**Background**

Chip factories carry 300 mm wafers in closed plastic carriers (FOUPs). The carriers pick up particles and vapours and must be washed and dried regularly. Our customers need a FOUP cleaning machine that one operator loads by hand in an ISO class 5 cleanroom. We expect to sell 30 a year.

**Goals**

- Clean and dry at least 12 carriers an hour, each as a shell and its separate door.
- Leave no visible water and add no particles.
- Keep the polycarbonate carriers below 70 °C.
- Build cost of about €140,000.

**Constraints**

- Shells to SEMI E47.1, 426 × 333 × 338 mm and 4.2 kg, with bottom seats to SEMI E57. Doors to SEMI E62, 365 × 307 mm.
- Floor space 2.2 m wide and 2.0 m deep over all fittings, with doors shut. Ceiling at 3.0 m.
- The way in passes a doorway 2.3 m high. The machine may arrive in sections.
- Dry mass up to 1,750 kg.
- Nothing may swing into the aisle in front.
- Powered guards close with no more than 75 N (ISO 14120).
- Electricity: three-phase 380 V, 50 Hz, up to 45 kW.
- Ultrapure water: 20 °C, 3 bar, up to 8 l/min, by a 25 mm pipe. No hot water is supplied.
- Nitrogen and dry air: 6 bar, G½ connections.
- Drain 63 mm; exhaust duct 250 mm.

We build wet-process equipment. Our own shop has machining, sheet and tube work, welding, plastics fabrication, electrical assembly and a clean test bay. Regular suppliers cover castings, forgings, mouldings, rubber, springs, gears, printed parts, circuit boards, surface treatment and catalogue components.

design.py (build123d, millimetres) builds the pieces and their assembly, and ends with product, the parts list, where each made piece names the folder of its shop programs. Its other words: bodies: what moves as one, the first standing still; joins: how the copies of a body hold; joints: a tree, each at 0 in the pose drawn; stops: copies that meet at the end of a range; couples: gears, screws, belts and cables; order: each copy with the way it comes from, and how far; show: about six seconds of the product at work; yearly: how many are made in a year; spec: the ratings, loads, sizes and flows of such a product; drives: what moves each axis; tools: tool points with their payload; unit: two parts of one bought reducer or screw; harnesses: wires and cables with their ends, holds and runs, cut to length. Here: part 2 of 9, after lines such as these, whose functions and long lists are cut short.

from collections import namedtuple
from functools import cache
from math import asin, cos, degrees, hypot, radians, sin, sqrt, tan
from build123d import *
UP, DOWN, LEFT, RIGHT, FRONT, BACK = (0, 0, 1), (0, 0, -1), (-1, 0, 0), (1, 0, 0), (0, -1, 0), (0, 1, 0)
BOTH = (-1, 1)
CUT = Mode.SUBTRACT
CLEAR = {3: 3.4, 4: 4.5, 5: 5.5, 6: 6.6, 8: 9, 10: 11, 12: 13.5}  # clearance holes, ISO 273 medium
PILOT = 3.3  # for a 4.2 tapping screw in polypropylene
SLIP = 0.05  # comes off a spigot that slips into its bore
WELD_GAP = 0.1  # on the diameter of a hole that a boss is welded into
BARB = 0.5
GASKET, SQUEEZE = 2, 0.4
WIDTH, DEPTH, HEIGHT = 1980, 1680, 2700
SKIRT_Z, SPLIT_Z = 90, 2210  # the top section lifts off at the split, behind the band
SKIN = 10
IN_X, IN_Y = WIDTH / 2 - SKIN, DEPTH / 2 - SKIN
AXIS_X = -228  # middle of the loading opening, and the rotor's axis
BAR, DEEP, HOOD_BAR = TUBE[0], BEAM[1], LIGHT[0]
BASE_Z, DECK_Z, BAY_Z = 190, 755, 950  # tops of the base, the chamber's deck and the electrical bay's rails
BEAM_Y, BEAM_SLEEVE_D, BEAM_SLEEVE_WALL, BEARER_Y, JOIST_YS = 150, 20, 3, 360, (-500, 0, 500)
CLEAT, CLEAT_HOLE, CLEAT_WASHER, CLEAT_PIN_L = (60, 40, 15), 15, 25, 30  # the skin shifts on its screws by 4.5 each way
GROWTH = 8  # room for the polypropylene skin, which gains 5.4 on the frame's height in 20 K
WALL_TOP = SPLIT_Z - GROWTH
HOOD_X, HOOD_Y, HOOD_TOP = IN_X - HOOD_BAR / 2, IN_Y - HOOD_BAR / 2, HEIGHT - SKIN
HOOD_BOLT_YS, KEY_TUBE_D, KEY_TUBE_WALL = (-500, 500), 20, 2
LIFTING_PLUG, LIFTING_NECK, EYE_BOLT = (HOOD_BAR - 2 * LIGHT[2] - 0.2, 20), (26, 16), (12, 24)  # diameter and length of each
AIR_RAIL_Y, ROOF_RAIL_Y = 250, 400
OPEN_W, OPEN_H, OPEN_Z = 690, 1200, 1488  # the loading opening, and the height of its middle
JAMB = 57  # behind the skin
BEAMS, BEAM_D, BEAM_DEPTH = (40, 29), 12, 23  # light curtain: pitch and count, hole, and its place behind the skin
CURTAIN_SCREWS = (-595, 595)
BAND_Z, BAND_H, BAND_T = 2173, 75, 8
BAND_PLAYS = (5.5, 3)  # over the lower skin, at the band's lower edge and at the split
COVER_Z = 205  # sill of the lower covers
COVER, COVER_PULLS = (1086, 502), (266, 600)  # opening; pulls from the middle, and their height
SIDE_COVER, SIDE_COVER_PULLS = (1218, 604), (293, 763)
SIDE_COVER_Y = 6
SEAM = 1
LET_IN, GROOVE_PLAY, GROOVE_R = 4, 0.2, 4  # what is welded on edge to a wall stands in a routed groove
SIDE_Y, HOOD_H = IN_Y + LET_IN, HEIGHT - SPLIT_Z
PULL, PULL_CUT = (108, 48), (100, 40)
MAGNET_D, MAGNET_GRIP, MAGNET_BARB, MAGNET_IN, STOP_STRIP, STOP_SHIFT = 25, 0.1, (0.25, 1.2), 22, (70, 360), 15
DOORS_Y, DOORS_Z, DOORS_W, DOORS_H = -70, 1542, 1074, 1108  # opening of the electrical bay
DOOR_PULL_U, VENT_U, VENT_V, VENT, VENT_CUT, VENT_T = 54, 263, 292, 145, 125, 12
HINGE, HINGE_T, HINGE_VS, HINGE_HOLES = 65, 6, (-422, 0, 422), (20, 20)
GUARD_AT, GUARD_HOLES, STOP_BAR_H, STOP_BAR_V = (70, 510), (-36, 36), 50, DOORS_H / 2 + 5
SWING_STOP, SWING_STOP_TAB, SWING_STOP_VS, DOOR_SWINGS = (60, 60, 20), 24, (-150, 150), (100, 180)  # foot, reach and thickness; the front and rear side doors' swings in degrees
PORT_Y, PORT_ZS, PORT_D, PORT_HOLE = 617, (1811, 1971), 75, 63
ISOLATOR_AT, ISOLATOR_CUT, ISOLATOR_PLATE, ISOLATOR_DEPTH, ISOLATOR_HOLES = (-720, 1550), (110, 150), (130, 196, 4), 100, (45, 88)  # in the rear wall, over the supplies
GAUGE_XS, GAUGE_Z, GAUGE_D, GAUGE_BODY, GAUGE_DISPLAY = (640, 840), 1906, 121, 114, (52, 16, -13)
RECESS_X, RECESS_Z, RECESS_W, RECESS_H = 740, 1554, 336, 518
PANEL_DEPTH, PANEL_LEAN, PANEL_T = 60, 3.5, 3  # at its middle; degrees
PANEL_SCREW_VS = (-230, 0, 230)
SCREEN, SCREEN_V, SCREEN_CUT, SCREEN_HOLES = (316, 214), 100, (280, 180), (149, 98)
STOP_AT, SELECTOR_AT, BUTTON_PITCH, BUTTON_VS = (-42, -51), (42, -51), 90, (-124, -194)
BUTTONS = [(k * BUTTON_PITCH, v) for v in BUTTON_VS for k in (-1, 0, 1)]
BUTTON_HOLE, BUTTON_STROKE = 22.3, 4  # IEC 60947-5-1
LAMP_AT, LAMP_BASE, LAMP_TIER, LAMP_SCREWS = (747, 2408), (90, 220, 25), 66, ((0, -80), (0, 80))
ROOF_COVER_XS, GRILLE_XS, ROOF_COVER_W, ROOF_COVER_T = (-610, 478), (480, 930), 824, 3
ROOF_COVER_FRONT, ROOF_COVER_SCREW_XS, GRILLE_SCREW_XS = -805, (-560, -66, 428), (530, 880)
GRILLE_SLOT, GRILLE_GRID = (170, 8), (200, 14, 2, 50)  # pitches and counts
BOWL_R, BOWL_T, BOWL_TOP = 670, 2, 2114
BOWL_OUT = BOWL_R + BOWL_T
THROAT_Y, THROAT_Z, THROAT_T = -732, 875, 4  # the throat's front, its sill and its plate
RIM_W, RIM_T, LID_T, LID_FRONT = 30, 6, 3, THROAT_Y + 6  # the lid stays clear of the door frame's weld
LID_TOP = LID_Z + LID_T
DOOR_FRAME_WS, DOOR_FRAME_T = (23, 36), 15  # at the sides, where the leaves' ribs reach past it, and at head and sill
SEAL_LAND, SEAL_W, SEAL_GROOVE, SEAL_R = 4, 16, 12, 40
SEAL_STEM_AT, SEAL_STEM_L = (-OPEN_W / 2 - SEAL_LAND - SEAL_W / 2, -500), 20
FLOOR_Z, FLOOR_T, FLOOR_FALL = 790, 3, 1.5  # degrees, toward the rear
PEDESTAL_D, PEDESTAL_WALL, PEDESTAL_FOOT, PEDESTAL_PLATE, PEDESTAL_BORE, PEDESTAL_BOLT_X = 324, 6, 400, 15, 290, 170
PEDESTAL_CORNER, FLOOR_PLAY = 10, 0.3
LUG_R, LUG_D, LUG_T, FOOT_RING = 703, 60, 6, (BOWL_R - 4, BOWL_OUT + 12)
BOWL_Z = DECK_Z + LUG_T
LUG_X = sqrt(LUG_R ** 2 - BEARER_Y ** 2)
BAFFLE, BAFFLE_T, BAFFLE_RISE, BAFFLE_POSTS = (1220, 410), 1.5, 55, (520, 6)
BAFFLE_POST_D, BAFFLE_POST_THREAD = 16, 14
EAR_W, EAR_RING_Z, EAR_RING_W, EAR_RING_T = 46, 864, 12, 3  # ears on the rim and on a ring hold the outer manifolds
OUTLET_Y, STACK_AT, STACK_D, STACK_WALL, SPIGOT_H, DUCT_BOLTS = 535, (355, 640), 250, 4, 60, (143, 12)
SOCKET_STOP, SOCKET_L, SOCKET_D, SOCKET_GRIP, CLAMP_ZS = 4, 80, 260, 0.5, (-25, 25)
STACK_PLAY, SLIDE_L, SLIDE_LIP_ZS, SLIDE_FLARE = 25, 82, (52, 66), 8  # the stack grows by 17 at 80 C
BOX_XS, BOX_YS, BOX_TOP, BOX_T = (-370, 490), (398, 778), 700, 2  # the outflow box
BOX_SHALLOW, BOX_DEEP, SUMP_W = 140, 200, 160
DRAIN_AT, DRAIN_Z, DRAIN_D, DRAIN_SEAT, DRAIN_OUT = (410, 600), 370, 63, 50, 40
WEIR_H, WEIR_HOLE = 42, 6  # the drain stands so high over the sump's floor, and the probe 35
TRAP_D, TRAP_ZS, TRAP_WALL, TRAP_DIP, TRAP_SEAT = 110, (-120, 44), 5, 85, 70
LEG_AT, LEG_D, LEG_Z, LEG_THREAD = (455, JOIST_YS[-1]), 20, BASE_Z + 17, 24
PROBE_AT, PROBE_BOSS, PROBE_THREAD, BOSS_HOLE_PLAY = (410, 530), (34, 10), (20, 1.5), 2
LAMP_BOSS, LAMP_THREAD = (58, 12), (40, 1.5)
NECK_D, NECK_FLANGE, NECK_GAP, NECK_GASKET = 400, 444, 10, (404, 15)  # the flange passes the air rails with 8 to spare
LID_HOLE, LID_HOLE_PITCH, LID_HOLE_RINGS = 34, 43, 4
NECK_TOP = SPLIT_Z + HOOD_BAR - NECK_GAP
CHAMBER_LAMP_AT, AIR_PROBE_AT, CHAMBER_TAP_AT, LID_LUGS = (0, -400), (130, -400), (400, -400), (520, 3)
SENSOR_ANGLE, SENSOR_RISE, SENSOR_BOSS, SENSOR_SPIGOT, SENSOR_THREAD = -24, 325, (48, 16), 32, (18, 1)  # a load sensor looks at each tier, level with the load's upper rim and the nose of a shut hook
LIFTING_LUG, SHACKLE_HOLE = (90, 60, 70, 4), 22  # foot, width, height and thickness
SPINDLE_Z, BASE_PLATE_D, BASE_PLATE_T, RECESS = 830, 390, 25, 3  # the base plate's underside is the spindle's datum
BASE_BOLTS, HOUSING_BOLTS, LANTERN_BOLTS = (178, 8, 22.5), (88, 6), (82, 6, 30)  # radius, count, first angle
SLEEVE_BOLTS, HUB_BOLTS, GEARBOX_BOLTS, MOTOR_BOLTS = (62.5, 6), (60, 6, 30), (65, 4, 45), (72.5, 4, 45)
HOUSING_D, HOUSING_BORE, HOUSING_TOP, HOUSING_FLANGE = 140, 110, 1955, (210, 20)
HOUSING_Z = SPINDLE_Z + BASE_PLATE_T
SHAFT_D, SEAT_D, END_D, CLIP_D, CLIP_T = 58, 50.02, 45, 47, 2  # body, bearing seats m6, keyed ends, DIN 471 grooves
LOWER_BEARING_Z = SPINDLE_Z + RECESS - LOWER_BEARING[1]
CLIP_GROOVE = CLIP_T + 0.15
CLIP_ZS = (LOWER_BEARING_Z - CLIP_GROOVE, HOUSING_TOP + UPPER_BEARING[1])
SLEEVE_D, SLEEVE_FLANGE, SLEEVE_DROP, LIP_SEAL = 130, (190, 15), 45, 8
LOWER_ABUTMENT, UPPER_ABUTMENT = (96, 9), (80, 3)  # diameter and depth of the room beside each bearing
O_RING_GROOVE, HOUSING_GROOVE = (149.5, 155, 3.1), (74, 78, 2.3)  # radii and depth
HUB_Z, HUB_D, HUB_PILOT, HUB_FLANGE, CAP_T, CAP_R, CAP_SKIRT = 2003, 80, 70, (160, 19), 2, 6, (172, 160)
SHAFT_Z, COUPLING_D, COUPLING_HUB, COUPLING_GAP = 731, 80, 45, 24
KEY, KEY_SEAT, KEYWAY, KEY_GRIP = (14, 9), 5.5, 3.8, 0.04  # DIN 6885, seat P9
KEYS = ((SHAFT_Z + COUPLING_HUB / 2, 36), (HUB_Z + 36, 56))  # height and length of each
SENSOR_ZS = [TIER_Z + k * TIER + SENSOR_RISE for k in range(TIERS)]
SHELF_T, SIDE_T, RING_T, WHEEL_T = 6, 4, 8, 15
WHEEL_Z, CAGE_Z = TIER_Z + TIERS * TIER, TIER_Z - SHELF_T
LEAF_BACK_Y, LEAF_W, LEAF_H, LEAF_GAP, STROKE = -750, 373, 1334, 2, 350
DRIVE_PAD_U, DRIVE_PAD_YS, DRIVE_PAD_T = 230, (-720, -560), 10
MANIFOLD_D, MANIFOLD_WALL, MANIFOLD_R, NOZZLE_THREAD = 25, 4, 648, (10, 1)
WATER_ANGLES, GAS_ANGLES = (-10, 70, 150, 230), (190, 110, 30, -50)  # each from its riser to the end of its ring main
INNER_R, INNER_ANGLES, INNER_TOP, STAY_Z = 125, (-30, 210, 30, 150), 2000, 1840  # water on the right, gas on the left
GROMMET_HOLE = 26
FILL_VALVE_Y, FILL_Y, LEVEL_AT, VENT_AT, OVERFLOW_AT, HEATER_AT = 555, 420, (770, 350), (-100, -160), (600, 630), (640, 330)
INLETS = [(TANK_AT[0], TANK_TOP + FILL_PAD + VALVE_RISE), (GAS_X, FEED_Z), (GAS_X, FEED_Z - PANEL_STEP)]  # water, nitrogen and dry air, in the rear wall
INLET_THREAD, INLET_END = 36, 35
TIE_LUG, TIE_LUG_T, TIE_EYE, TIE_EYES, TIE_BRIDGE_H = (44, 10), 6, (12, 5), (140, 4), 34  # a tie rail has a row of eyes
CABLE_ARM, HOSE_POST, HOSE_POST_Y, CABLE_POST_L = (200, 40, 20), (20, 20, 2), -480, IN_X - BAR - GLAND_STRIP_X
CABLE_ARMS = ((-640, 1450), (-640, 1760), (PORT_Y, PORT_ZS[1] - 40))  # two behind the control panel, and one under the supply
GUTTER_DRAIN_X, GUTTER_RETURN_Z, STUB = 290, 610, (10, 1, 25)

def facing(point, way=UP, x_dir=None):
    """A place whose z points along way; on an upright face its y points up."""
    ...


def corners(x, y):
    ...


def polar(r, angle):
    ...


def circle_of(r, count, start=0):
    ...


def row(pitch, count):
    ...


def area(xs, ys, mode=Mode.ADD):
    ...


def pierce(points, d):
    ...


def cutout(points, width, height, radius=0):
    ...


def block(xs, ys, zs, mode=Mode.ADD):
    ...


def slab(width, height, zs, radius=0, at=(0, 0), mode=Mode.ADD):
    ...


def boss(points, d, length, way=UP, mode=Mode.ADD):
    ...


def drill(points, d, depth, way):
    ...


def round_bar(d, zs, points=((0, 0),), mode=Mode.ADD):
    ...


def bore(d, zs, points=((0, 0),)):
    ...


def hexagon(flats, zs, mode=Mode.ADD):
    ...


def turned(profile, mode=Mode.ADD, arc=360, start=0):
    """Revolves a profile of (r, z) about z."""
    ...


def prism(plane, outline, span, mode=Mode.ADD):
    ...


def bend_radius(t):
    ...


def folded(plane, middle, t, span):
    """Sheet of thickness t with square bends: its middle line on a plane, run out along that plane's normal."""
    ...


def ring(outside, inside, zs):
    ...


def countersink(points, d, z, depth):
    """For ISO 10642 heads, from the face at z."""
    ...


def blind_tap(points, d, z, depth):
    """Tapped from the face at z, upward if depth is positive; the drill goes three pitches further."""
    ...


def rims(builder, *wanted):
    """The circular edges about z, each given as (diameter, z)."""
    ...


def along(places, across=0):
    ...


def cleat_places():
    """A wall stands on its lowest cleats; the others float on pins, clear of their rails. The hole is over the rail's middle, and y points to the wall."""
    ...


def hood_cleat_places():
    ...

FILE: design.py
# ---- Skin, covers, side doors and controls

def wall(way, u=0, z=0):
    """A place on the inner face of a wall, with x to the right and y up as seen from outside."""
    return facing((way[0] * IN_X, way[1] * IN_Y, 0), way) * Pos(u, z)


def covers():
    """Place and opening of each lower cover."""
    middle = COVER_Z + COVER[1] / 2
    return [(wall(FRONT, AXIS_X, middle), COVER), (wall(BACK, -AXIS_X, middle), COVER), (wall(LEFT, 0, middle), COVER),
            (wall(RIGHT, SIDE_COVER_Y, COVER_Z + SIDE_COVER[1] / 2), SIDE_COVER)]


def pulls_of(size):
    u, z = COVER_PULLS if size == COVER else SIDE_COVER_PULLS
    return [(s * u, z - COVER_Z - size[1] / 2) for s in BOTH]


def magnets_of(size):
    return along([s * (size[0] / 2 - MAGNET_IN) for s in BOTH])


def doors(u=0, v=0, z=0):
    return wall(RIGHT, DOORS_Y, DOORS_Z) * Pos(u, v, z)


def hinge_places():
    return [doors(s * DOORS_W / 2, v, SKIN) * Rot(0, 0, 90 - 90 * s) for s in BOTH for v in HINGE_VS]


def hinge_screws(side, leaf):
    """leaf is 1 on the wall and -1 on the door."""
    return [(side * (DOORS_W / 2 + leaf * HINGE_HOLES[0]), v + k * HINGE_HOLES[1]) for v in HINGE_VS for k in BOTH]


def panel(u=0, v=0, z=0):
    return wall(FRONT, RECESS_X, RECESS_Z) * Pos(0, 0, SKIN - PANEL_DEPTH) * Rot(-PANEL_LEAN, 0, 0) * Pos(u, v, z)


def recess_depth(v):
    return PANEL_DEPTH - SKIN + v * tan(radians(PANEL_LEAN))


def curtain_places():
    return [facing((AXIS_X + s * (OPEN_W / 2 + SKIN), BEAM_DEPTH - IN_Y, OPEN_Z), (s, 0, 0)) for s in BOTH]


def cover_plate(size):
    with BuildSketch() as s:
        area((SEAM - size[0] / 2, size[0] / 2 - SEAM), (-size[1] / 2, size[1] / 2 - 2 * SEAM))
        cutout(pulls_of(size), *PULL_CUT, 3)
    extrude(s.sketch, SKIN)
    bore(MAGNET_D - MAGNET_GRIP, (0, 3), magnets_of(size))


def groove(u, v, length, t=SKIN, upright=False):
    """Middle, width and height of the groove for a strip; its round corners lie beyond the strip's ends."""
    size = length + 2 * GROOVE_R, t + GROOVE_PLAY
    return u, v, *(size[::-1] if upright else size)


@cache
def grooves():
    """In the inner face of each wall and door."""
    def cleats(way, places, z=0):
        middles = [(wall(way, 0, z).inverse() * at * Pos(0, 0, CLEAT[2] / 2)).position for at in places if at.y_axis.direction == Vector(way)]
        return [groove(middle.X, middle.Y, CLEAT[0], CLEAT[2]) for middle in middles]
    def uprights(u, v, width, height):
        return [groove(u + s * (width + SKIN) / 2, v, height, upright=True) for s in BOTH]
    def lining(u, v, width, height):
        return uprights(u, v, width, height + 2 * SKIN) + [groove(u, v + s * (height + SKIN) / 2, width) for s in BOTH]
    def bridges(name, u=0, v=0):
        return [groove(y - u, z - v, TIE_LUG[0], upright=way == DOWN) for carrier, (x, y, z), out, way in TIE_BRIDGES.values() if carrier.startswith(name)]
    def hood(way, length):
        return cleats(way, hood_cleat_places(), SPLIT_Z) + [groove(0, HOOD_H - SKIN / 2, length)]
    ends = uprights(0, (SKIRT_Z + WALL_TOP) / 2, 2 * IN_X, WALL_TOP - SKIRT_Z)
    return {
        "Front wall": cleats(FRONT, cleat_places()) + ends + lining(AXIS_X, OPEN_Z, OPEN_W, OPEN_H) + lining(RECESS_X, RECESS_Z, RECESS_W, RECESS_H),
        "Rear wall": cleats(BACK, cleat_places()) + ends,
        "Left wall": cleats(LEFT, cleat_places()),
        "Right wall": cleats(RIGHT, cleat_places()) + bridges("Right wall") + [groove(y, z - CABLE_ARM[2] / 2, *CABLE_ARM[1:]) for y, z in CABLE_ARMS],
        **dict.fromkeys(("Hood front wall", "Hood rear wall"), hood(BACK, WIDTH) + uprights(0, HOOD_H / 2, 2 * IN_X, HOOD_H)),
        "Hood side wall": hood(LEFT, 2 * SIDE_Y),
        **{name: bridges(name, DOORS_Y, DOORS_Z) for name in ("Front side door", "Rear side door")},
    }


def rout(name):
    for u, v, width, height in grooves()[name]:
        slab(width, height, (0, LET_IN), GROOVE_R, (u, v), CUT)


def cleat_block(reach):
    block((-CLEAT[0] / 2, CLEAT[0] / 2), (reach - CLEAT[1], reach + LET_IN), (0, CLEAT[2]))
    bore(CLEAT_HOLE, (0, CLEAT[2]))


def band_section(play=BAND_PLAYS[0]):
    """Below the split its inner face flares, and leads the top section over the lower skin."""
    half, lap = BAND_H / 2, SPLIT_Z - BAND_Z - BAND_H / 2
    return [(half, 0), (half, BAND_T), (-half, BAND_T), (-half, play), (lap, BAND_PLAYS[1]), (lap, 0)]


def band(length):
    """A strip with mitred ends."""
    end = length / 2
    prism(Plane.YZ, band_section(), (-end - BAND_T, end + BAND_T))
    prism(Plane.XZ, [(-end, 0), (end, 0), (end + BAND_H, BAND_H), (-end - BAND_H, BAND_H)], (-BAND_H, BAND_H), Mode.INTERSECT)


@cache
def make_front_wall():
    with BuildPart() as p:
        with BuildSketch():
            area((-WIDTH / 2, WIDTH / 2), (SKIRT_Z, WALL_TOP))
            cutout([(AXIS_X, OPEN_Z)], OPEN_W, OPEN_H)
            cutout([(AXIS_X, COVER_Z + COVER[1] / 2)], *COVER)
            cutout([(RECESS_X, RECESS_Z)], RECESS_W, RECESS_H)
            pierce([(x, GAUGE_Z) for x in GAUGE_XS], GAUGE_BODY + 1)
        extrude(amount=SKIN)
        rout("Front wall")
    return p.part


@cache
def make_rear_wall():
    # takes the supplies and the drain
    with BuildPart() as p:
        with BuildSketch():
            area((-WIDTH / 2, WIDTH / 2), (SKIRT_Z, WALL_TOP))
            cutout([(-AXIS_X, COVER_Z + COVER[1] / 2)], *COVER)
            pierce([(-x, z) for x, z in INLETS], INLET_THREAD + 0.5)
            pierce([(-DRAIN_AT[0], DRAIN_Z)], DRAIN_D + 1)
            cutout([ISOLATOR_AT], *ISOLATOR_CUT, 3)
            pierce([(ISOLATOR_AT[0] + u, ISOLATOR_AT[1] + v) for u, v in corners(*ISOLATOR_HOLES)], 5)
        extrude(amount=SKIN)
        rout("Rear wall")
    return p.part


@cache
def make_left_wall():
    with BuildPart() as p:
        with BuildSketch():
            area((-SIDE_Y, SIDE_Y), (SKIRT_Z, WALL_TOP))
            cutout([(0, COVER_Z + COVER[1] / 2)], *COVER)
        extrude(amount=SKIN)
        rout("Left wall")
    return p.part


@cache
def make_right_wall():
    with BuildPart() as p:
        with BuildSketch():
            area((-SIDE_Y, SIDE_Y), (SKIRT_Z, WALL_TOP))
            cutout([(SIDE_COVER_Y, COVER_Z + SIDE_COVER[1] / 2)], *SIDE_COVER)
            cutout([(DOORS_Y, DOORS_Z)], DOORS_W, DOORS_H)
            pierce([(PORT_Y, z) for z in PORT_ZS], PORT_HOLE)
            pierce([(DOORS_Y + u, DOORS_Z + v) for s in BOTH for u, v in hinge_screws(s, 1)], 5)
            cutout([(DOORS_Y - DOORS_W / 2 - SWING_STOP[0] / 2, DOORS_Z + v) for v in SWING_STOP_VS], SWING_STOP_TAB + 2 * GROOVE_R, SWING_STOP[2] + GROOVE_PLAY, GROOVE_R)
        extrude(amount=SKIN)
        rout("Right wall")
    return p.part


@cache
def make_cleat():
    # let into a wall and welded, screwed to a rail
    with BuildPart() as p:
        cleat_block(BAR / 2)
    return p.part


@cache
def make_hood_cleat():
    with BuildPart() as p:
        cleat_block(HOOD_BAR / 2)
    return p.part


@cache
def make_hood_rear_wall():
    with BuildPart() as p:
        slab(WIDTH, HOOD_H, (0, SKIN), at=(0, HOOD_H / 2))
        rout("Hood rear wall")
    return p.part


@cache
def make_hood_front_wall():
    with BuildPart() as p:
        add(make_hood_rear_wall())
        u, v = LAMP_AT[0], LAMP_AT[1] - SPLIT_Z
        bore(CLEAR[5], (0, SKIN), [(u + a, v + b) for a, b in LAMP_SCREWS])
        bore(20, (0, SKIN), [(u, v)])
    return p.part


@cache
def make_hood_side_wall():
    with BuildPart() as p:
        slab(2 * SIDE_Y, HOOD_H, (0, SKIN), at=(0, HOOD_H / 2))
        rout("Hood side wall")
    return p.part


@cache
def make_long_band():
    # welded to the top section, it laps over the split
    with BuildPart() as p:
        band(WIDTH)
    return p.part


@cache
def make_side_band():
    with BuildPart() as p:
        band(DEPTH)
    return p.part


@cache
def make_roof():
    # the exhaust duct's flange screws on round the stack
    with BuildPart() as p:
        with BuildSketch():
            Rectangle(2 * (IN_X + LET_IN), 2 * SIDE_Y)
            area((ROOF_COVER_XS[0] - SEAM, GRILLE_XS[1] + SEAM), (-ROOF_COVER_W / 2 - SEAM, ROOF_COVER_W / 2 + SEAM), CUT)
            area((ROOF_COVER_XS[0] - SEAM, ROOF_COVER_XS[1] + SEAM), (ROOF_COVER_FRONT - SEAM, 0), CUT)
            pierce([STACK_AT], STACK_D + 0.4)
            pierce(corners(HOOD_X, HOOD_Y), LIFTING_NECK[0] + GROWTH)
            pierce(corners(HOOD_X, HOOD_BOLT_YS[1]), KEY_TUBE_D + GROWTH)
            pierce([(STACK_AT[0] + x, STACK_AT[1] + y) for x, y in circle_of(*DUCT_BOLTS)], 6)
        extrude(amount=SKIN)
    return p.part


@cache
def make_roof_cover():
    # of metal, as it lies over the air heater; it also opens on the door's drives and the lid's sensors
    with BuildPart() as p:
        block(ROOF_COVER_XS, (ROOF_COVER_FRONT, ROOF_COVER_W / 2), (0, ROOF_COVER_T))
        bore(CLEAR[5], (0, ROOF_COVER_T), [(x, s * ROOF_RAIL_Y) for x in ROOF_COVER_SCREW_XS for s in BOTH])
    return p.part


@cache
def make_intake_grille():
    # keeps fingers from the fan, also with the prefilter out
    with BuildPart() as p:
        with BuildSketch():
            Rectangle(GRILLE_XS[1] - GRILLE_XS[0], ROOF_COVER_W)
            with GridLocations(*GRILLE_GRID):
                SlotOverall(*GRILLE_SLOT, mode=CUT)
            pierce([(x - sum(GRILLE_XS) / 2, s * ROOF_RAIL_Y) for x in GRILLE_SCREW_XS for s in BOTH], CLEAR[5])
        extrude(amount=ROOF_COVER_T)
    return p.part


@cache
def make_jamb():
    # its y runs from the skin inward; the light curtain looks through the row of holes
    with BuildPart() as p:
        with BuildSketch():
            area((-OPEN_H / 2 - SKIN, OPEN_H / 2 + SKIN), (-LET_IN, JAMB))
            pierce(along(row(*BEAMS), BEAM_DEPTH), BEAM_D)
        extrude(amount=SKIN)
        bore(PILOT, (1.5, SKIN), along(CURTAIN_SCREWS, BEAM_DEPTH))
    return p.part


@cache
def make_sill():
    # one below the opening, one above
    with BuildPart() as p:
        block((-OPEN_W / 2, OPEN_W / 2), (-LET_IN, JAMB), (0, SKIN))
    return p.part


@cache
def make_light_curtain():
    with BuildPart() as p:
        slab(30, 1160, (0, 30))
        slab(30, 1210, (0, 2))
        bore(4.5, (0, 2), [(0, v) for v in CURTAIN_SCREWS])
        sockets("Light curtain sender")
    return p.part


@cache
def make_recess_cheek():
    # x runs from the skin inward, y up
    with BuildPart() as p:
        half = RECESS_H / 2 + SKIN
        prism(Plane.XY, [(-LET_IN, -half), (recess_depth(-half), -half), (recess_depth(half), half), (-LET_IN, half)], (-SKIN / 2, SKIN / 2))
        heights = [v * cos(radians(PANEL_LEAN)) for v in PANEL_SCREW_VS]
        drill([(recess_depth(v) + 1, v - tan(radians(PANEL_LEAN)), 0) for v in heights], PILOT, 17, (*polar(1, 180 - PANEL_LEAN), 0))
    return p.part


@cache
def make_recess_head():
    with BuildPart() as p:
        block((-RECESS_W / 2, RECESS_W / 2), (-LET_IN, recess_depth(RECESS_H / 2)), (0, SKIN))
    return p.part


@cache
def make_recess_sill():
    with BuildPart() as p:
        block((-RECESS_W / 2, RECESS_W / 2), (-LET_IN, recess_depth(-RECESS_H / 2 - SKIN)), (0, SKIN))
    return p.part


@cache
def make_control_panel():
    with BuildPart() as p:
        with BuildSketch():
            Rectangle(RECESS_W + 4 * SKIN, RECESS_H + 2 * SKIN)
            cutout([(0, SCREEN_V)], *SCREEN_CUT, 2)
            pierce([(u, SCREEN_V + v) for u, v in corners(*SCREEN_HOLES)], CLEAR[4])
            pierce([STOP_AT, SELECTOR_AT, *BUTTONS], BUTTON_HOLE)
            pierce([(s * (RECESS_W + SKIN) / 2, v) for s in BOTH for v in PANEL_SCREW_VS], CLEAR[4])
        extrude(amount=-PANEL_T)
    return p.part


@cache
def make_touch_screen():
    with BuildPart() as p:
        slab(*SCREEN, (0, 6), 4)
        slab(SCREEN[0] - 50, SCREEN[1] - 44, (5.5, 6), mode=CUT)
        slab(SCREEN_CUT[0] - 2, SCREEN_CUT[1] - 2, (-45, 0), 3)
        bore(4, (0, 5.5), corners(*SCREEN_HOLES))
    return p.part


@cache
def make_switch_body(bezel, cap):
    # 22 mm panel switch
    with BuildPart() as p:
        turned([(0, -50), (10, -50), (10, -18), (11, -18), (11, 0), (bezel / 2, 0), (bezel / 2 - 2, 7), (cap / 2 + 0.1, 7), (cap / 2 + 0.1, 1), (0, 1)])
    return p.part


@cache
def make_button_cap():
    with BuildPart() as p:
        round_bar(28, (1 + BUTTON_STROKE, 12))
        fillet(p.edges().sort_by(Axis.Z)[-1], 3)
    return p.part


@cache
def make_stop_mushroom():
    with BuildPart() as p:
        round_bar(40, (14, 26))
        fillet(p.edges().sort_by(Axis.Z)[-1], 8)
        round_bar(20, (1 + BUTTON_STROKE, 14))
    return p.part


@cache
def make_selector_knob():
    with BuildPart() as p:
        round_bar(16, (1, 8))
        slab(5, 16, (8, 22), 2)
    return p.part


@cache
def make_gauge():
    # digital differential pressure gauge
    with BuildPart() as p:
        turned([(0, -55), (GAUGE_BODY / 2 - 2, -55), (GAUGE_BODY / 2 - 2, -28), (GAUGE_BODY / 2, -28), (GAUGE_BODY / 2, 0), (GAUGE_D / 2, 0),
                (GAUGE_D / 2 - 1, 4), (GAUGE_D / 2 - 6, 4), (GAUGE_D / 2 - 7, 3), (0, 3)])
        slab(*GAUGE_DISPLAY[:2], (1, 3), at=(0, GAUGE_DISPLAY[2]), mode=CUT)
        sockets("Gauge")
    return p.part


@cache
def make_gauge_display():
    with BuildPart() as p:
        slab(*GAUGE_DISPLAY[:2], (1, 3), at=(0, GAUGE_DISPLAY[2]))
    return p.part


@cache
def make_lamp_base():
    with BuildPart() as p:
        slab(*LAMP_BASE[:2], (0, LAMP_BASE[2]), 5)
        bore(5, (0, 12), LAMP_SCREWS)
        sockets("Lamp base")
    return p.part


@cache
def make_lamp_lens():
    with BuildPart() as p:
        radius, straight = LAMP_BASE[0] / 2 - 2, 26
        block((-radius, radius), (-LAMP_TIER / 2, LAMP_TIER / 2), (0, straight))
        boss([(0, -LAMP_TIER / 2, straight)], 2 * radius, LAMP_TIER, BACK)
        split(bisect_by=Plane.XY, keep=Keep.TOP)
    return p.part


@cache
def make_lower_cover():
    with BuildPart() as p:
        cover_plate(COVER)
    return p.part


@cache
def make_side_cover():
    with BuildPart() as p:
        cover_plate(SIDE_COVER)
    return p.part


@cache
def make_cover_stop():
    # welded behind each side of an opening
    with BuildPart() as p:
        slab(*STOP_STRIP, (-SKIN, 0), at=(STOP_SHIFT, 0))
        bore(MAGNET_D - MAGNET_GRIP, (-5, 0))
    return p.part


@cache
def make_pull():
    with BuildPart() as p:
        slab(*PULL, (0, 4), 4)
        slab(PULL_CUT[0] - 0.2, PULL_CUT[1] - 0.2, (-20, 0), 3)
        slab(30, PULL_CUT[1] + 2 * BARB, (-SKIN - 3, -SKIN))
        slab(PULL_CUT[0] - 4, PULL_CUT[1] - 4, (-18, 1), 2, mode=CUT)
        slab(PULL_CUT[0] - 4, PULL_CUT[1] - 14, (1, 4), 2, at=(0, -5), mode=CUT)
    return p.part


@cache
def make_rear_side_door():
    with BuildPart() as p:
        with BuildSketch():
            area((SEAM, DOORS_W / 2 - SEAM), (2 * SEAM - DOORS_H / 2, DOORS_H / 2 - 2 * SEAM))
            cutout([(DOOR_PULL_U, 0)], *PULL_CUT[::-1], 3)
            cutout([(VENT_U, VENT_V)], VENT_CUT, VENT_CUT)
            pierce(hinge_screws(1, -1), 5)
        extrude(amount=SKIN)
        rout("Rear side door")
        bore(PILOT, (0, SKIN - 1.5), [(GUARD_AT[0] + u, GUARD_AT[1]) for u in GUARD_HOLES])
    return p.part


@cache
def make_front_side_door():
    with BuildPart() as p:
        add(make_rear_side_door())
        mirror(about=Plane.YZ, mode=Mode.REPLACE)
    return p.part


@cache
def make_hinge_wall_half():
    with BuildPart() as p:
        slab(HINGE / 2 - 2, HINGE, (0, HINGE_T), 4, at=(HINGE / 4 + 1, 0))
        boss([(0, -HINGE / 2, HINGE_T)], 2 * HINGE_T - 0.4, HINGE, BACK)
        block((-7, 7), (-16, 16), (0, 2 * HINGE_T), CUT)
        boss([(0, -16, HINGE_T)], 5.9, 32, BACK)
        countersink([(HINGE_HOLES[0], k * HINGE_HOLES[1]) for k in BOTH], 5, HINGE_T, HINGE_T)
    return p.part


@cache
def make_hinge_door_half():
    with BuildPart() as p:
        slab(HINGE / 2 - 7, HINGE, (0, HINGE_T), 4, at=(-HINGE / 4 - 3.5, 0))
        block((-8, -2), (-15.9, 15.9), (0, HINGE_T))
        boss([(0, -15.9, HINGE_T)], 2 * HINGE_T - 0.4, 31.8, BACK)
        drill([(0, -16, HINGE_T)], 6, 32, BACK)
        countersink([(-HINGE_HOLES[0], k * HINGE_HOLES[1]) for k in BOTH], 5, HINGE_T, HINGE_T)
    return p.part


@cache
def make_filter_fan():
    # louvred cover with its release tab, fan and finger guard
    with BuildPart() as p:
        slab(VENT, VENT, (0, VENT_T), 3)
        slab(18, 8, (VENT_T - 5, VENT_T), 2, at=(VENT / 2 + 5, 4 - VENT / 2))
        slab(VENT_CUT - 0.2, VENT_CUT - 0.2, (-55, 0))
        slab(30, VENT_CUT + 2 * BARB, (-SKIN - 3, -SKIN))
        slab(VENT_CUT - 4, VENT_CUT - 4, (-20, VENT_T - 4), mode=CUT)
        bore(116, (-55, -20))
        with Locations(*[(0, v, VENT_T - 2) for v in row(8, 15)]):
            Box(VENT_CUT - 6, 3, 4, mode=CUT)
        round_bar(46, (-55, -24))
        slab(120, 6, (-55, -51))
        slab(6, 120, (-55, -51))
        for d in (64, 82, 100):
            ring(d + 2, d - 2, (-55, -53))
    return p.part


@cache
def make_door_stop_bar():
    # behind the top and the bottom of the doors
    with BuildPart() as p:
        slab(DOORS_W, STOP_BAR_H, (-SKIN, 0))
        bore(PILOT, (-SKIN, 0), along([s * GUARD_AT[0] + u for s in BOTH for u in GUARD_HOLES]))
    return p.part


@cache
def make_swing_stop():
    # keeps the front side door out of the aisle: the door's face meets its slope; its tab is welded into the right wall
    with BuildPart() as p:
        (foot, reach, t), tab, over = SWING_STOP, SWING_STOP_TAB / 2, radians(DOOR_SWINGS[0] - 90)
        face, middle = (reach - HINGE_T) * tan(over) - HINGE_T / cos(over), foot / 2
        prism(Plane.XZ, [(0, 0), (middle - tab, 0), (middle - tab, -SKIN), (middle + tab, -SKIN), (middle + tab, 0), (foot, 0),
                         (face + t, reach), (face, reach), (0, HINGE_T + HINGE_T / sin(over))], (-t / 2, t / 2))
    return p.part


@cache
def make_guard_lock():
    with BuildPart() as p:
        rise = STOP_BAR_V - GUARD_AT[1]
        slab(90, 36, (-40, -8))
        block((-45, 45), (0, rise + 12), (-SKIN - 4, -SKIN))
        bore(4.5, (-SKIN - 4, -SKIN), along(GUARD_HOLES, rise))
        sockets("Guard lock")
    return p.part


@cache
def make_guard_armature():
    with BuildPart() as p:
        slab(56, 36, (-8, 0))
        slab(88, 20, (-2, 0))
        bore(4.5, (-2, 0), along(GUARD_HOLES))
    return p.part


@cache
def make_cable_port(cable=0):
    # membrane grommet
    with BuildPart() as p:
        hole = PORT_HOLE / 2
        turned([(0, 1), (hole - 3, 1), (hole - 3, -SKIN - 3), (hole, -SKIN - 3), (hole + 2, -SKIN), (hole, -SKIN), (hole, 0), (PORT_D / 2, 0), (PORT_D / 2 - 2, 3), (0, 3)])
        if cable:
            bore(cable, (1, 3))
    return p.part


@cache
def make_isolator():
    # cuts the whole supply from outside, with all doors shut
    with BuildPart() as p:
        slab(*ISOLATOR_PLATE[:2], (0, ISOLATOR_PLATE[2]), 6)
        slab(ISOLATOR_CUT[0] - 2, ISOLATOR_CUT[1] - 2, (-ISOLATOR_DEPTH, 0), 4)
        bore(CLEAR[5], (0, ISOLATOR_PLATE[2]), corners(*ISOLATOR_HOLES))
    return p.part


# ---- Chamber, drain and exhaust

def axis(z=0):
    return Pos(AXIS_X, 0, z)


def floor(z=0):
    return axis(FLOOR_Z) * Rot(-FLOOR_FALL, 0, 0) * Pos(0, 0, z)


def duct_sockets():
    return [Pos(*STACK_AT, z) * Rot(0, 0, 135) for z in (BOX_TOP + SPIGOT_H + SOCKET_STOP / 2, SPLIT_Z - SOCKET_STOP / 2)]


def keyhole(grow, front, mode=Mode.ADD):
    """The chamber seen from above: bowl and throat."""
    Circle(BOWL_R + grow, mode=mode)
    area((-OPEN_W / 2 - grow, OPEN_W / 2 + grow), (front, 0), mode)


def lid_screws():
    edge = RIM_W / 2 + 1
    nose = [(OPEN_W / 2 + edge, THROAT_Y + 100), (OPEN_W / 2 + edge, THROAT_Y + edge), (DRIVE_PAD_U + 25, THROAT_Y + edge)]
    return [polar(BOWL_R + edge, 90 + a) for a in row(17.5, 17)] + [(s * x, y) for x, y in nose for s in BOTH]


def manifold_holes(play):
    pierce([polar(MANIFOLD_R, a) for a in WATER_ANGLES + GAS_ANGLES], MANIFOLD_D + play)


def ears():
    """They reach in from the bowl's wall, round the outer manifolds."""
    for a in WATER_ANGLES + GAS_ANGLES:
        with Locations(Rot(0, 0, a) * Pos(MANIFOLD_R, 0)):
            Circle(EAR_W / 2)
            Rectangle(BOWL_OUT - MANIFOLD_R, EAR_W, align=(Align.MIN, Align.CENTER))


def rim_sheet(front, hole, play, t):
    with BuildSketch() as s:
        keyhole(RIM_W, front)
        keyhole(0, THROAT_Y + RIM_W, CUT)
        ears()
        manifold_holes(play)
        pierce(lid_screws(), hole)
    extrude(s.sketch, t)


def seal_band(zs, inset=0, mode=Mode.ADD):
    with BuildSketch(Plane.XY.offset(zs[0])) as s:
        for grow, how in ((SEAL_LAND + SEAL_W - inset, Mode.ADD), (SEAL_LAND + inset, CUT)):
            RectangleRounded(OPEN_W + 2 * grow, OPEN_H + 2 * grow, SEAL_R + grow, mode=how)
    extrude(s.sketch, zs[1] - zs[0], mode=mode)


def box_profile(inset=0):
    """The outflow box from the front, from its upper left corner: its bottom falls to a sump."""
    length = BOX_XS[1] - BOX_XS[0]
    with BuildSketch() as s:
        Polygon((0, 20), (0, -BOX_SHALLOW), (length - SUMP_W, -BOX_DEEP), (length, -BOX_DEEP), (length, 20), align=None)
        fillet(s.vertices().filter_by_position(Axis.Y, -BOX_DEEP, -1), bend_radius(BOX_T) + BOX_T)
        if inset:
            offset(amount=-inset)
        area((-1, length + 1), (-BOX_T, 21), CUT)
    return s.sketch


@cache
def make_bowl_wall():
    # rolled, and welded under the throat
    with BuildPart() as p:
        height, half = BOWL_TOP - BOWL_Z, degrees(asin(OPEN_W / 2 / BOWL_OUT))
        ring(2 * BOWL_OUT, 2 * BOWL_R, (0, height))
        turned([(BOWL_R - 5, THROAT_Z - BOWL_Z), (BOWL_OUT + 5, THROAT_Z - BOWL_Z), (BOWL_OUT + 5, height), (BOWL_R - 5, height)], CUT, 2 * half, -90 - half)
        drill([(0, 0, z - BOWL_Z) for z in SENSOR_ZS], SENSOR_SPIGOT + WELD_GAP, 2 * BOWL_R, (*polar(1, SENSOR_ANGLE), 0))
    return p.part


@cache
def make_bowl_floor():
    with BuildPart() as p:
        with BuildSketch():
            Circle(BOWL_R - 0.1)
            pierce([(0, 0)], PEDESTAL_D + FLOOR_PLAY)
            pierce([(0, OUTLET_Y / cos(radians(FLOOR_FALL)))], STACK_D + FLOOR_PLAY)
        extrude(amount=FLOOR_T / 2, both=True)
    return p.part


@cache
def make_throat_side():
    with BuildPart() as p:
        block((0, -THROAT_Y - sqrt(BOWL_OUT ** 2 - (OPEN_W / 2) ** 2)), (-THROAT_T, BOWL_TOP - THROAT_Z), (-THROAT_T / 2, THROAT_T / 2))
    return p.part


@cache
def make_throat_sill():
    with BuildPart() as p:
        with BuildSketch():
            area((-OPEN_W / 2, OPEN_W / 2), (THROAT_Y, 0))
            Circle(BOWL_OUT, mode=CUT)
        extrude(amount=-THROAT_T)
    return p.part


@cache
def make_bowl_rim():
    # the outer manifolds hang from its ears, so that the lid lifts off over their ends
    with BuildPart() as p:
        rim_sheet(THROAT_Y, 6, 0.2, RIM_T)
    return p.part


@cache
def make_lid_gasket():
    with BuildPart() as p:
        rim_sheet(LID_FRONT, CLEAR[6], 1, GASKET)
    return p.part


@cache
def make_manifold_ring():
    # welded inside the wall; its ears steady the manifolds' lower ends and let them grow
    with BuildPart() as p:
        with BuildSketch():
            Circle(BOWL_R)
            Circle(BOWL_R - EAR_RING_W, mode=CUT)
            ears()
            Circle(BOWL_R - 0.1, mode=Mode.INTERSECT)
            manifold_holes(2)
        extrude(amount=EAR_RING_T)
    return p.part


@cache
def make_door_frame():
    # grooved for the inflatable seal, whose air stem passes through
    with BuildPart() as p:
        slab(OPEN_W + 2 * DOOR_FRAME_WS[0], OPEN_H + 2 * DOOR_FRAME_WS[1], (0, DOOR_FRAME_T), 6)
        slab(OPEN_W, OPEN_H, (0, DOOR_FRAME_T), SEAL_R, mode=CUT)
        seal_band((DOOR_FRAME_T - SEAL_GROOVE, DOOR_FRAME_T), mode=CUT)
        bore(8.5, (0, DOOR_FRAME_T), [SEAL_STEM_AT])
    return p.part


@cache
def make_door_seal():
    # as inflated against the leaves; vented, it lies flush, 3 clear of them. To change it, the leaves are freed from their rods and pushed 20 past their stroke.
    with BuildPart() as p:
        seal_band((DOOR_FRAME_T - SEAL_GROOVE, THROAT_Y - LEAF_BACK_Y))
        round_bar(8, (-SEAL_STEM_L, DOOR_FRAME_T), [SEAL_STEM_AT])
        bore(4, (-SEAL_STEM_L, DOOR_FRAME_T), [SEAL_STEM_AT])
    return p.part


@cache
def make_pedestal_foot():
    with BuildPart() as p:
        slab(PEDESTAL_FOOT, PEDESTAL_FOOT, (0, PEDESTAL_PLATE), PEDESTAL_CORNER)
        bore(PEDESTAL_BORE, (0, PEDESTAL_PLATE))
        bore(12, (0, PEDESTAL_PLATE), corners(PEDESTAL_BOLT_X, BEAM_Y))
    return p.part


@cache
def make_pedestal():
    # lifts the spindle's joint out of the water
    with BuildPart() as p:
        ring(PEDESTAL_D, PEDESTAL_D - 2 * PEDESTAL_WALL, (0, SPINDLE_Z - DECK_Z - 2 * PEDESTAL_PLATE))
    return p.part


@cache
def make_pedestal_flange():
    with BuildPart() as p:
        ring(BASE_PLATE_D, PEDESTAL_BORE, (-PEDESTAL_PLATE, 0))
        chamfer(rims(p, (BASE_PLATE_D, 0), (PEDESTAL_BORE, 0)), 1)
        bore(10, (-PEDESTAL_PLATE, 0), circle_of(*BASE_BOLTS))
    return p.part


@cache
def make_bowl_foot():
    # keeps the wall round; its four lugs are bolted to the bearers
    with BuildPart() as p:
        with BuildSketch():
            Circle(FOOT_RING[1])
            with Locations(*corners(LUG_X, BEARER_Y)):
                Circle(LUG_D / 2)
            pierce([(0, 0)], 2 * FOOT_RING[0])
            pierce(corners(LUG_X, BEARER_Y), CLEAR[8])
        extrude(amount=LUG_T)
    return p.part


@cache
def make_baffle_post():
    with BuildPart() as p:
        round_bar(BAFFLE_POST_D, (0, BAFFLE_RISE))
        chamfer(rims(p, (BAFFLE_POST_D, BAFFLE_RISE)), 0.5)
        blind_tap([(0, 0)], 6, BAFFLE_RISE, -BAFFLE_POST_THREAD)
    return p.part


@cache
def make_baffle():
    # lifts out between the nozzles
    with BuildPart() as p:
        ring(*BAFFLE, (0, BAFFLE_T))
        bore(CLEAR[6], (0, BAFFLE_T), circle_of(*BAFFLE_POSTS))
    return p.part


@cache
def make_chamber_lid():
    # perforated under the air neck
    with BuildPart() as p:
        with BuildSketch():
            keyhole(RIM_W, LID_FRONT)
            pierce(lid_screws(), CLEAR[6])
            manifold_holes(4)
            pierce([(0, 0), *(point for k in range(1, LID_HOLE_RINGS + 1) for point in circle_of(LID_HOLE_PITCH * k, 6 * k))], LID_HOLE)
            pierce([CHAMBER_LAMP_AT], LAMP_THREAD[0] + BOSS_HOLE_PLAY)
            pierce([AIR_PROBE_AT], PROBE_THREAD[0] + BOSS_HOLE_PLAY)
            pierce([CHAMBER_TAP_AT], 5)
        extrude(amount=LID_T)
    return p.part


@cache
def make_lifting_lug():
    # three on the lid take the slings; the foot spreads the load over the sheet
    with BuildPart() as p:
        foot, width, height, t = LIFTING_LUG
        folded(Plane.XZ, [(-foot, t / 2), (0, t / 2), (0, height)], t, (-width / 2, width / 2))
        drill([(-t / 2, 0, height - width / 2)], SHACKLE_HOLE, t, RIGHT)
    return p.part


@cache
def make_air_neck():
    with BuildPart() as p:
        ring(NECK_D + 2 * BOWL_T, NECK_D, (0, NECK_TOP - LID_T - LID_TOP))
    return p.part


@cache
def make_neck_flange():
    with BuildPart() as p:
        ring(NECK_FLANGE, NECK_D, (-LID_T, 0))
    return p.part


@cache
def make_neck_gasket():
    # squeezed by a third
    with BuildPart() as p:
        ring(NECK_FLANGE, NECK_GASKET[0], (0, NECK_GASKET[1]))
    return p.part


@cache
def make_outlet_tube():
    # mitred to the floor
    with BuildPart() as p:
        height = FLOOR_Z - OUTLET_Y * tan(radians(FLOOR_FALL)) - BOX_TOP
        ring(STACK_D, STACK_D - 2 * BOWL_T, (0, height + 10))
        split(bisect_by=Plane(Pos(0, 0, height) * Rot(-FLOOR_FALL, 0, 0)), keep=Keep.BOTTOM)
    return p.part

@cache
def make_outflow_trough():
    with BuildPart() as p:
        width = BOX_YS[1] - BOX_YS[0]
        with BuildSketch(Plane.XZ.offset(-BOX_T)):
            add(box_profile())
            add(box_profile(BOX_T), mode=CUT)
        extrude(amount=width - 2 * BOX_T, dir=BACK)
        bore(DRAIN_D + WELD_GAP, (-BOX_DEEP, BOX_T - BOX_DEEP), [(DRAIN_AT[0] - BOX_XS[0], DRAIN_AT[1] - BOX_YS[0])])
        drill([(BOX_XS[1] - BOX_XS[0], OVERFLOW_AT[0] - BOX_YS[0], OVERFLOW_AT[1] - BOX_TOP)], GROMMET_HOLE, BOX_T, LEFT)
    return p.part


@cache
def make_outflow_back():
    with BuildPart() as p:
        extrude(box_profile(), BOX_T, dir=UP)
    return p.part


@cache
def make_outflow_front():
    with BuildPart() as p:
        add(make_outflow_back())
        bore(PROBE_THREAD[0] + BOSS_HOLE_PLAY, (0, BOX_T), [(PROBE_AT[0] - BOX_XS[0], PROBE_AT[1] - BOX_TOP)])
        bore(STUB[0], (0, BOX_T), [(AXIS_X + GUTTER_DRAIN_X - BOX_XS[0], GUTTER_RETURN_Z - BOX_TOP)])
    return p.part


@cache
def make_outflow_top():
    with BuildPart() as p:
        with BuildSketch():
            area((0, BOX_XS[1] - BOX_XS[0]), (0, BOX_YS[1] - BOX_YS[0]))
            pierce([(x - BOX_XS[0], y - BOX_YS[0]) for x, y in ((AXIS_X, OUTLET_Y), STACK_AT)], STACK_D - 2 * BOWL_T)
        extrude(amount=-BOX_T)
    return p.part


@cache
def make_outflow_leg():
    # carries the sump and the stack; its screw is wound down on the leak pan, over a joist
    with BuildPart() as p:
        round_bar(LEG_D, (0, BOX_TOP - BOX_DEEP - LEG_Z))
        blind_tap([(0, 0)], 8, 0, LEG_THREAD)
    return p.part


def weld_boss(size, thread_d):
    d, height = size
    turned([(thread_d / 2, 0), (d / 2, 0), (d / 2, height - 1), (d / 2 - 1, height), (thread_d / 2, height)])


@cache
def make_probe_boss():
    with BuildPart() as p:
        weld_boss(PROBE_BOSS, PROBE_THREAD[0])
    return p.part


@cache
def make_lamp_boss():
    with BuildPart() as p:
        weld_boss(LAMP_BOSS, LAMP_THREAD[0])
    return p.part


@cache
def make_sensor_boss():
    # its shoulder sets it flush with the inside of the bowl
    with BuildPart() as p:
        d, height = SENSOR_BOSS
        round_bar(d, (0, height - BOWL_T))
        round_bar(SENSOR_SPIGOT, (0, height))
        bore(SENSOR_THREAD[0], (0, height))
    return p.part


@cache
def make_load_sensor():
    # reads the distance on a slow turn before each cycle: the rim of a load, and its shut hook 26 nearer. An open hook or an uneven load bars the start.
    # It is screwed in from the chamber, and its plug follows it through the boss.
    with BuildPart() as p:
        hexagon(24, (-SENSOR_BOSS[1] - 6, -SENSOR_BOSS[1]))
        round_bar(SENSOR_THREAD[0], (-SENSOR_BOSS[1], 0))
        round_bar(16, (0, 36))
        sockets("Load sensor")
    return p.part


@cache
def make_resistivity_probe():
    with BuildPart() as p:
        round_bar(14, (-70, -10))
        round_bar(20, (-10, 0))
        hexagon(27, (0, 10))
        round_bar(24, (10, 60))
    return p.part


@cache
def make_gas_port():
    with BuildPart() as p:
        ring(STACK_D, STACK_D - 2 * BOWL_T, (0, SPIGOT_H))
    return p.part


@cache
def make_lower_stack():
    with BuildPart() as p:
        ring(STACK_D, STACK_D - 2 * STACK_WALL, (0, SPLIT_Z - BOX_TOP - SPIGOT_H - 2 * SOCKET_STOP))
    return p.part


@cache
def make_upper_stack():
    with BuildPart() as p:
        ring(STACK_D, STACK_D - 2 * STACK_WALL, (STACK_PLAY, HEIGHT - SPLIT_Z))
    return p.part


@cache
def make_duct_socket():
    # stretched over both pipes, which end on the stop in its middle
    with BuildPart() as p:
        ring(SOCKET_D, STACK_D - 2 * SOCKET_GRIP, (-SOCKET_L / 2, SOCKET_L / 2))
        chamfer(rims(p, *((STACK_D - 2 * SOCKET_GRIP, s * SOCKET_L / 2) for s in BOTH)), 2)
        ring(STACK_D, STACK_D - 2 * STACK_WALL, (-SOCKET_STOP / 2, SOCKET_STOP / 2))
    return p.part


@cache
def make_expansion_socket():
    # clipped to the lower pipe; the upper one finds its flared mouth as the top section is set on, and slides in its lip
    with BuildPart() as p:
        r, grip, outside, stop = STACK_D / 2, STACK_D / 2 - SOCKET_GRIP, SOCKET_D / 2, SOCKET_STOP / 2
        lip, throat = SLIDE_LIP_ZS
        turned([(grip + 2, -SOCKET_L / 2), (outside, -SOCKET_L / 2), (outside, throat), (outside + SLIDE_FLARE, SLIDE_L), (r + SLIDE_FLARE, SLIDE_L), (grip, throat), (grip, lip),
                (r + 1, lip), (r + 1, stop), (r - STACK_WALL, stop), (r - STACK_WALL, -stop), (grip, -stop), (grip, 2 - SOCKET_L / 2)])
    return p.part


@cache
def make_duct_clamp():
    # the band, and the housing and head of its screw
    with BuildPart() as p:
        ring(SOCKET_D + 1.4, SOCKET_D - 0.2, (-6, 6))
        block((SOCKET_D / 2 + 0.2, SOCKET_D / 2 + 12), (-10, 10), (-7, 7))
        boss([(SOCKET_D / 2 + 7, 10, 0)], 8, 9, BACK)
    return p.part


@cache
def make_drain_stub():
    # its upper end is a weir that keeps the resistivity probe under water; the sump empties through the small hole after the rinse
    with BuildPart() as p:
        sump = BOX_TOP - BOX_DEEP + BOX_T - DRAIN_Z - DRAIN_SEAT
        ring(DRAIN_D, DRAIN_D - 2 * BOX_T, (0, sump + WEIR_H))
        drill([(0, 0, sump + WEIR_HOLE / 2)], WEIR_HOLE, DRAIN_D, FRONT)
    return p.part


@cache
def make_drain_trap():
    # 59 of water stand between the building's drain and the chamber
    with BuildPart() as p:
        round_bar(TRAP_D, TRAP_ZS)
        for way, seat in ((UP, DRAIN_SEAT), (BACK, TRAP_SEAT)):
            boss([Vector(way) * 30], 80, seat, way)
            drill([Vector(way) * seat], DRAIN_D, 30, way)
        bore(TRAP_D - 2 * TRAP_WALL, (TRAP_ZS[0] + TRAP_WALL, TRAP_ZS[1] - TRAP_WALL))
        drill([(0, 0, 0)], 52, TRAP_SEAT, BACK)
        round_bar(60, (-TRAP_DIP, TRAP_ZS[1]))
        bore(54, (-TRAP_DIP, DRAIN_SEAT))
    return p.part


@cache
def make_drain_pipe():
    # d63
    with BuildPart() as p:
        ring(DRAIN_D, DRAIN_D - 2 * STACK_WALL, (0, DEPTH / 2 + DRAIN_OUT - DRAIN_AT[1] - TRAP_SEAT))
    return p.part


@cache
def make_chamber_lamp():
    # screwed in from outside, like the air probe, so that nothing can come loose over the rotor
    with BuildPart() as p:
        round_bar(36, (-LAMP_BOSS[1] - 10, -LAMP_BOSS[1]))
        fillet(p.edges().sort_by(Axis.Z)[0], 6)
        round_bar(LAMP_THREAD[0], (-LAMP_BOSS[1], 0))
        hexagon(55, (0, 17))
        sockets("Chamber lamp")
    return p.part


@cache
def make_air_probe():
    with BuildPart() as p:
        round_bar(4, (-38, -PROBE_BOSS[1]))
        round_bar(PROBE_THREAD[0], (-PROBE_BOSS[1], 0))
        hexagon(27, (0, 8))
        sockets("Air probe")
    return p.part


# ---- Spindle and drive

def key_shape(length, z, xs, width=KEY[0], mode=Mode.ADD):
    with BuildSketch(Plane.YZ.offset(xs[0])) as s:
        with Locations((0, z)):
            SlotOverall(length, width, rotation=90)
    extrude(s.sketch, xs[1] - xs[0], mode=mode)


def keyed_bore(d, width, depth, zs):
    bore(d, zs)
    block((0, d / 2 + depth), (-width / 2, width / 2), zs, CUT)


@cache
def make_base_plate():
    # it has an O-ring in each face and its tapped holes are blind, so that no water gets down to the drive
    with BuildPart() as p:
        inside, outside, depth = O_RING_GROOVE
        ring(BASE_PLATE_D, LOWER_ABUTMENT[0], (0, BASE_PLATE_T))
        bore(SLEEVE_D, (0, RECESS))
        bore(HOUSING_D, (BASE_PLATE_T - RECESS - 0.5, BASE_PLATE_T))
        chamfer(rims(p, (BASE_PLATE_D, 0), (BASE_PLATE_D, BASE_PLATE_T), (SLEEVE_D, 0), (HOUSING_D, BASE_PLATE_T)), 0.5)
        turned([(inside, 0), (outside, 0), (outside, depth), (inside, depth)], CUT)
        inside, outside, depth = HOUSING_GROOVE
        turned([(inside, BASE_PLATE_T - depth), (outside, BASE_PLATE_T - depth), (outside, BASE_PLATE_T), (inside, BASE_PLATE_T)], CUT)
        bore(CLEAR[10], (0, BASE_PLATE_T), circle_of(*BASE_BOLTS))
        blind_tap(circle_of(*HOUSING_BOLTS), 10, BASE_PLATE_T, -17.5)
        blind_tap(circle_of(*LANTERN_BOLTS), 8, 0, 16)
        bore(MANIFOLD_D, (0, BASE_PLATE_T), [polar(INNER_R, a) for a in INNER_ANGLES])
    return p.part


@cache
def make_o_ring(d, cord):
    with BuildPart() as p:
        Torus((d + cord) / 2, cord / 2)
    return p.part


@cache
def make_spindle_housing():
    with BuildPart() as p:
        height = HOUSING_TOP - HOUSING_Z
        round_bar(HOUSING_D, (0, height))
        round_bar(HOUSING_D - SLIP, (-RECESS, 0))
        bore(HOUSING_BORE, (-RECESS, height))
        chamfer(rims(p, (HOUSING_D - SLIP, -RECESS), (HOUSING_BORE, height)), 1)
        blind_tap(circle_of(*SLEEVE_BOLTS), 6, height, -15)
    return p.part


@cache
def make_housing_flange():
    # two tapped holes take eye bolts, or jack it off the base plate
    with BuildPart() as p:
        d, height = HOUSING_FLANGE
        ring(d, HOUSING_D, (0, height))
        chamfer(rims(p, (d, 0), (d, height)), 1)
        bore(CLEAR[10], (0, height), circle_of(*HOUSING_BOLTS))
        bore(12, (0, height), circle_of(HOUSING_BOLTS[0], 2, 90))
    return p.part


@cache
def make_shaft():
    with BuildPart() as p:
        (lower_clip, upper_clip), top = CLIP_ZS, WHEEL_Z + WHEEL_T - 2
        steps = [(END_D - SLIP, LOWER_BEARING_Z - 7), (SEAT_D, lower_clip), (CLIP_D, LOWER_BEARING_Z), (SEAT_D, SPINDLE_Z + RECESS), (SHAFT_D, HOUSING_TOP),
                 (SEAT_D, upper_clip), (CLIP_D, upper_clip + CLIP_GROOVE), (SEAT_D, HUB_Z), (END_D - SLIP, top)]
        starts = [SHAFT_Z, *(z for d, z in steps)]
        turned([(0, 0), *((d / 2, z - SHAFT_Z) for (d, end), start in zip(steps, starts) for z in (start, end)), (0, top - SHAFT_Z)])
        chamfer(rims(p, (END_D - SLIP, 0), (END_D - SLIP, top - SHAFT_Z)), 1.5)
        chamfer(rims(p, (SEAT_D, starts[1] - SHAFT_Z), (SHAFT_D, HOUSING_TOP - SHAFT_Z), (SEAT_D, HUB_Z - SHAFT_Z)), 0.5)
        for z, length in KEYS:
            key_shape(length, z - SHAFT_Z, (END_D / 2 - KEY_SEAT, END_D), KEY[0] - KEY_GRIP, CUT)
        blind_tap([(0, 0)], 12, top - SHAFT_Z, -28)
    return p.part


@cache
def make_key(length):
    with BuildPart() as p:
        key_shape(length, 0, (END_D / 2 - KEY_SEAT, END_D / 2 - KEY_SEAT + KEY[1]))
    return p.part


@cache
def make_circlip():
    with BuildPart() as p:
        ring(57, CLIP_D, (0, CLIP_T))
        block((0, 30), (-3, 3), (0, CLIP_T), CUT)
    return p.part
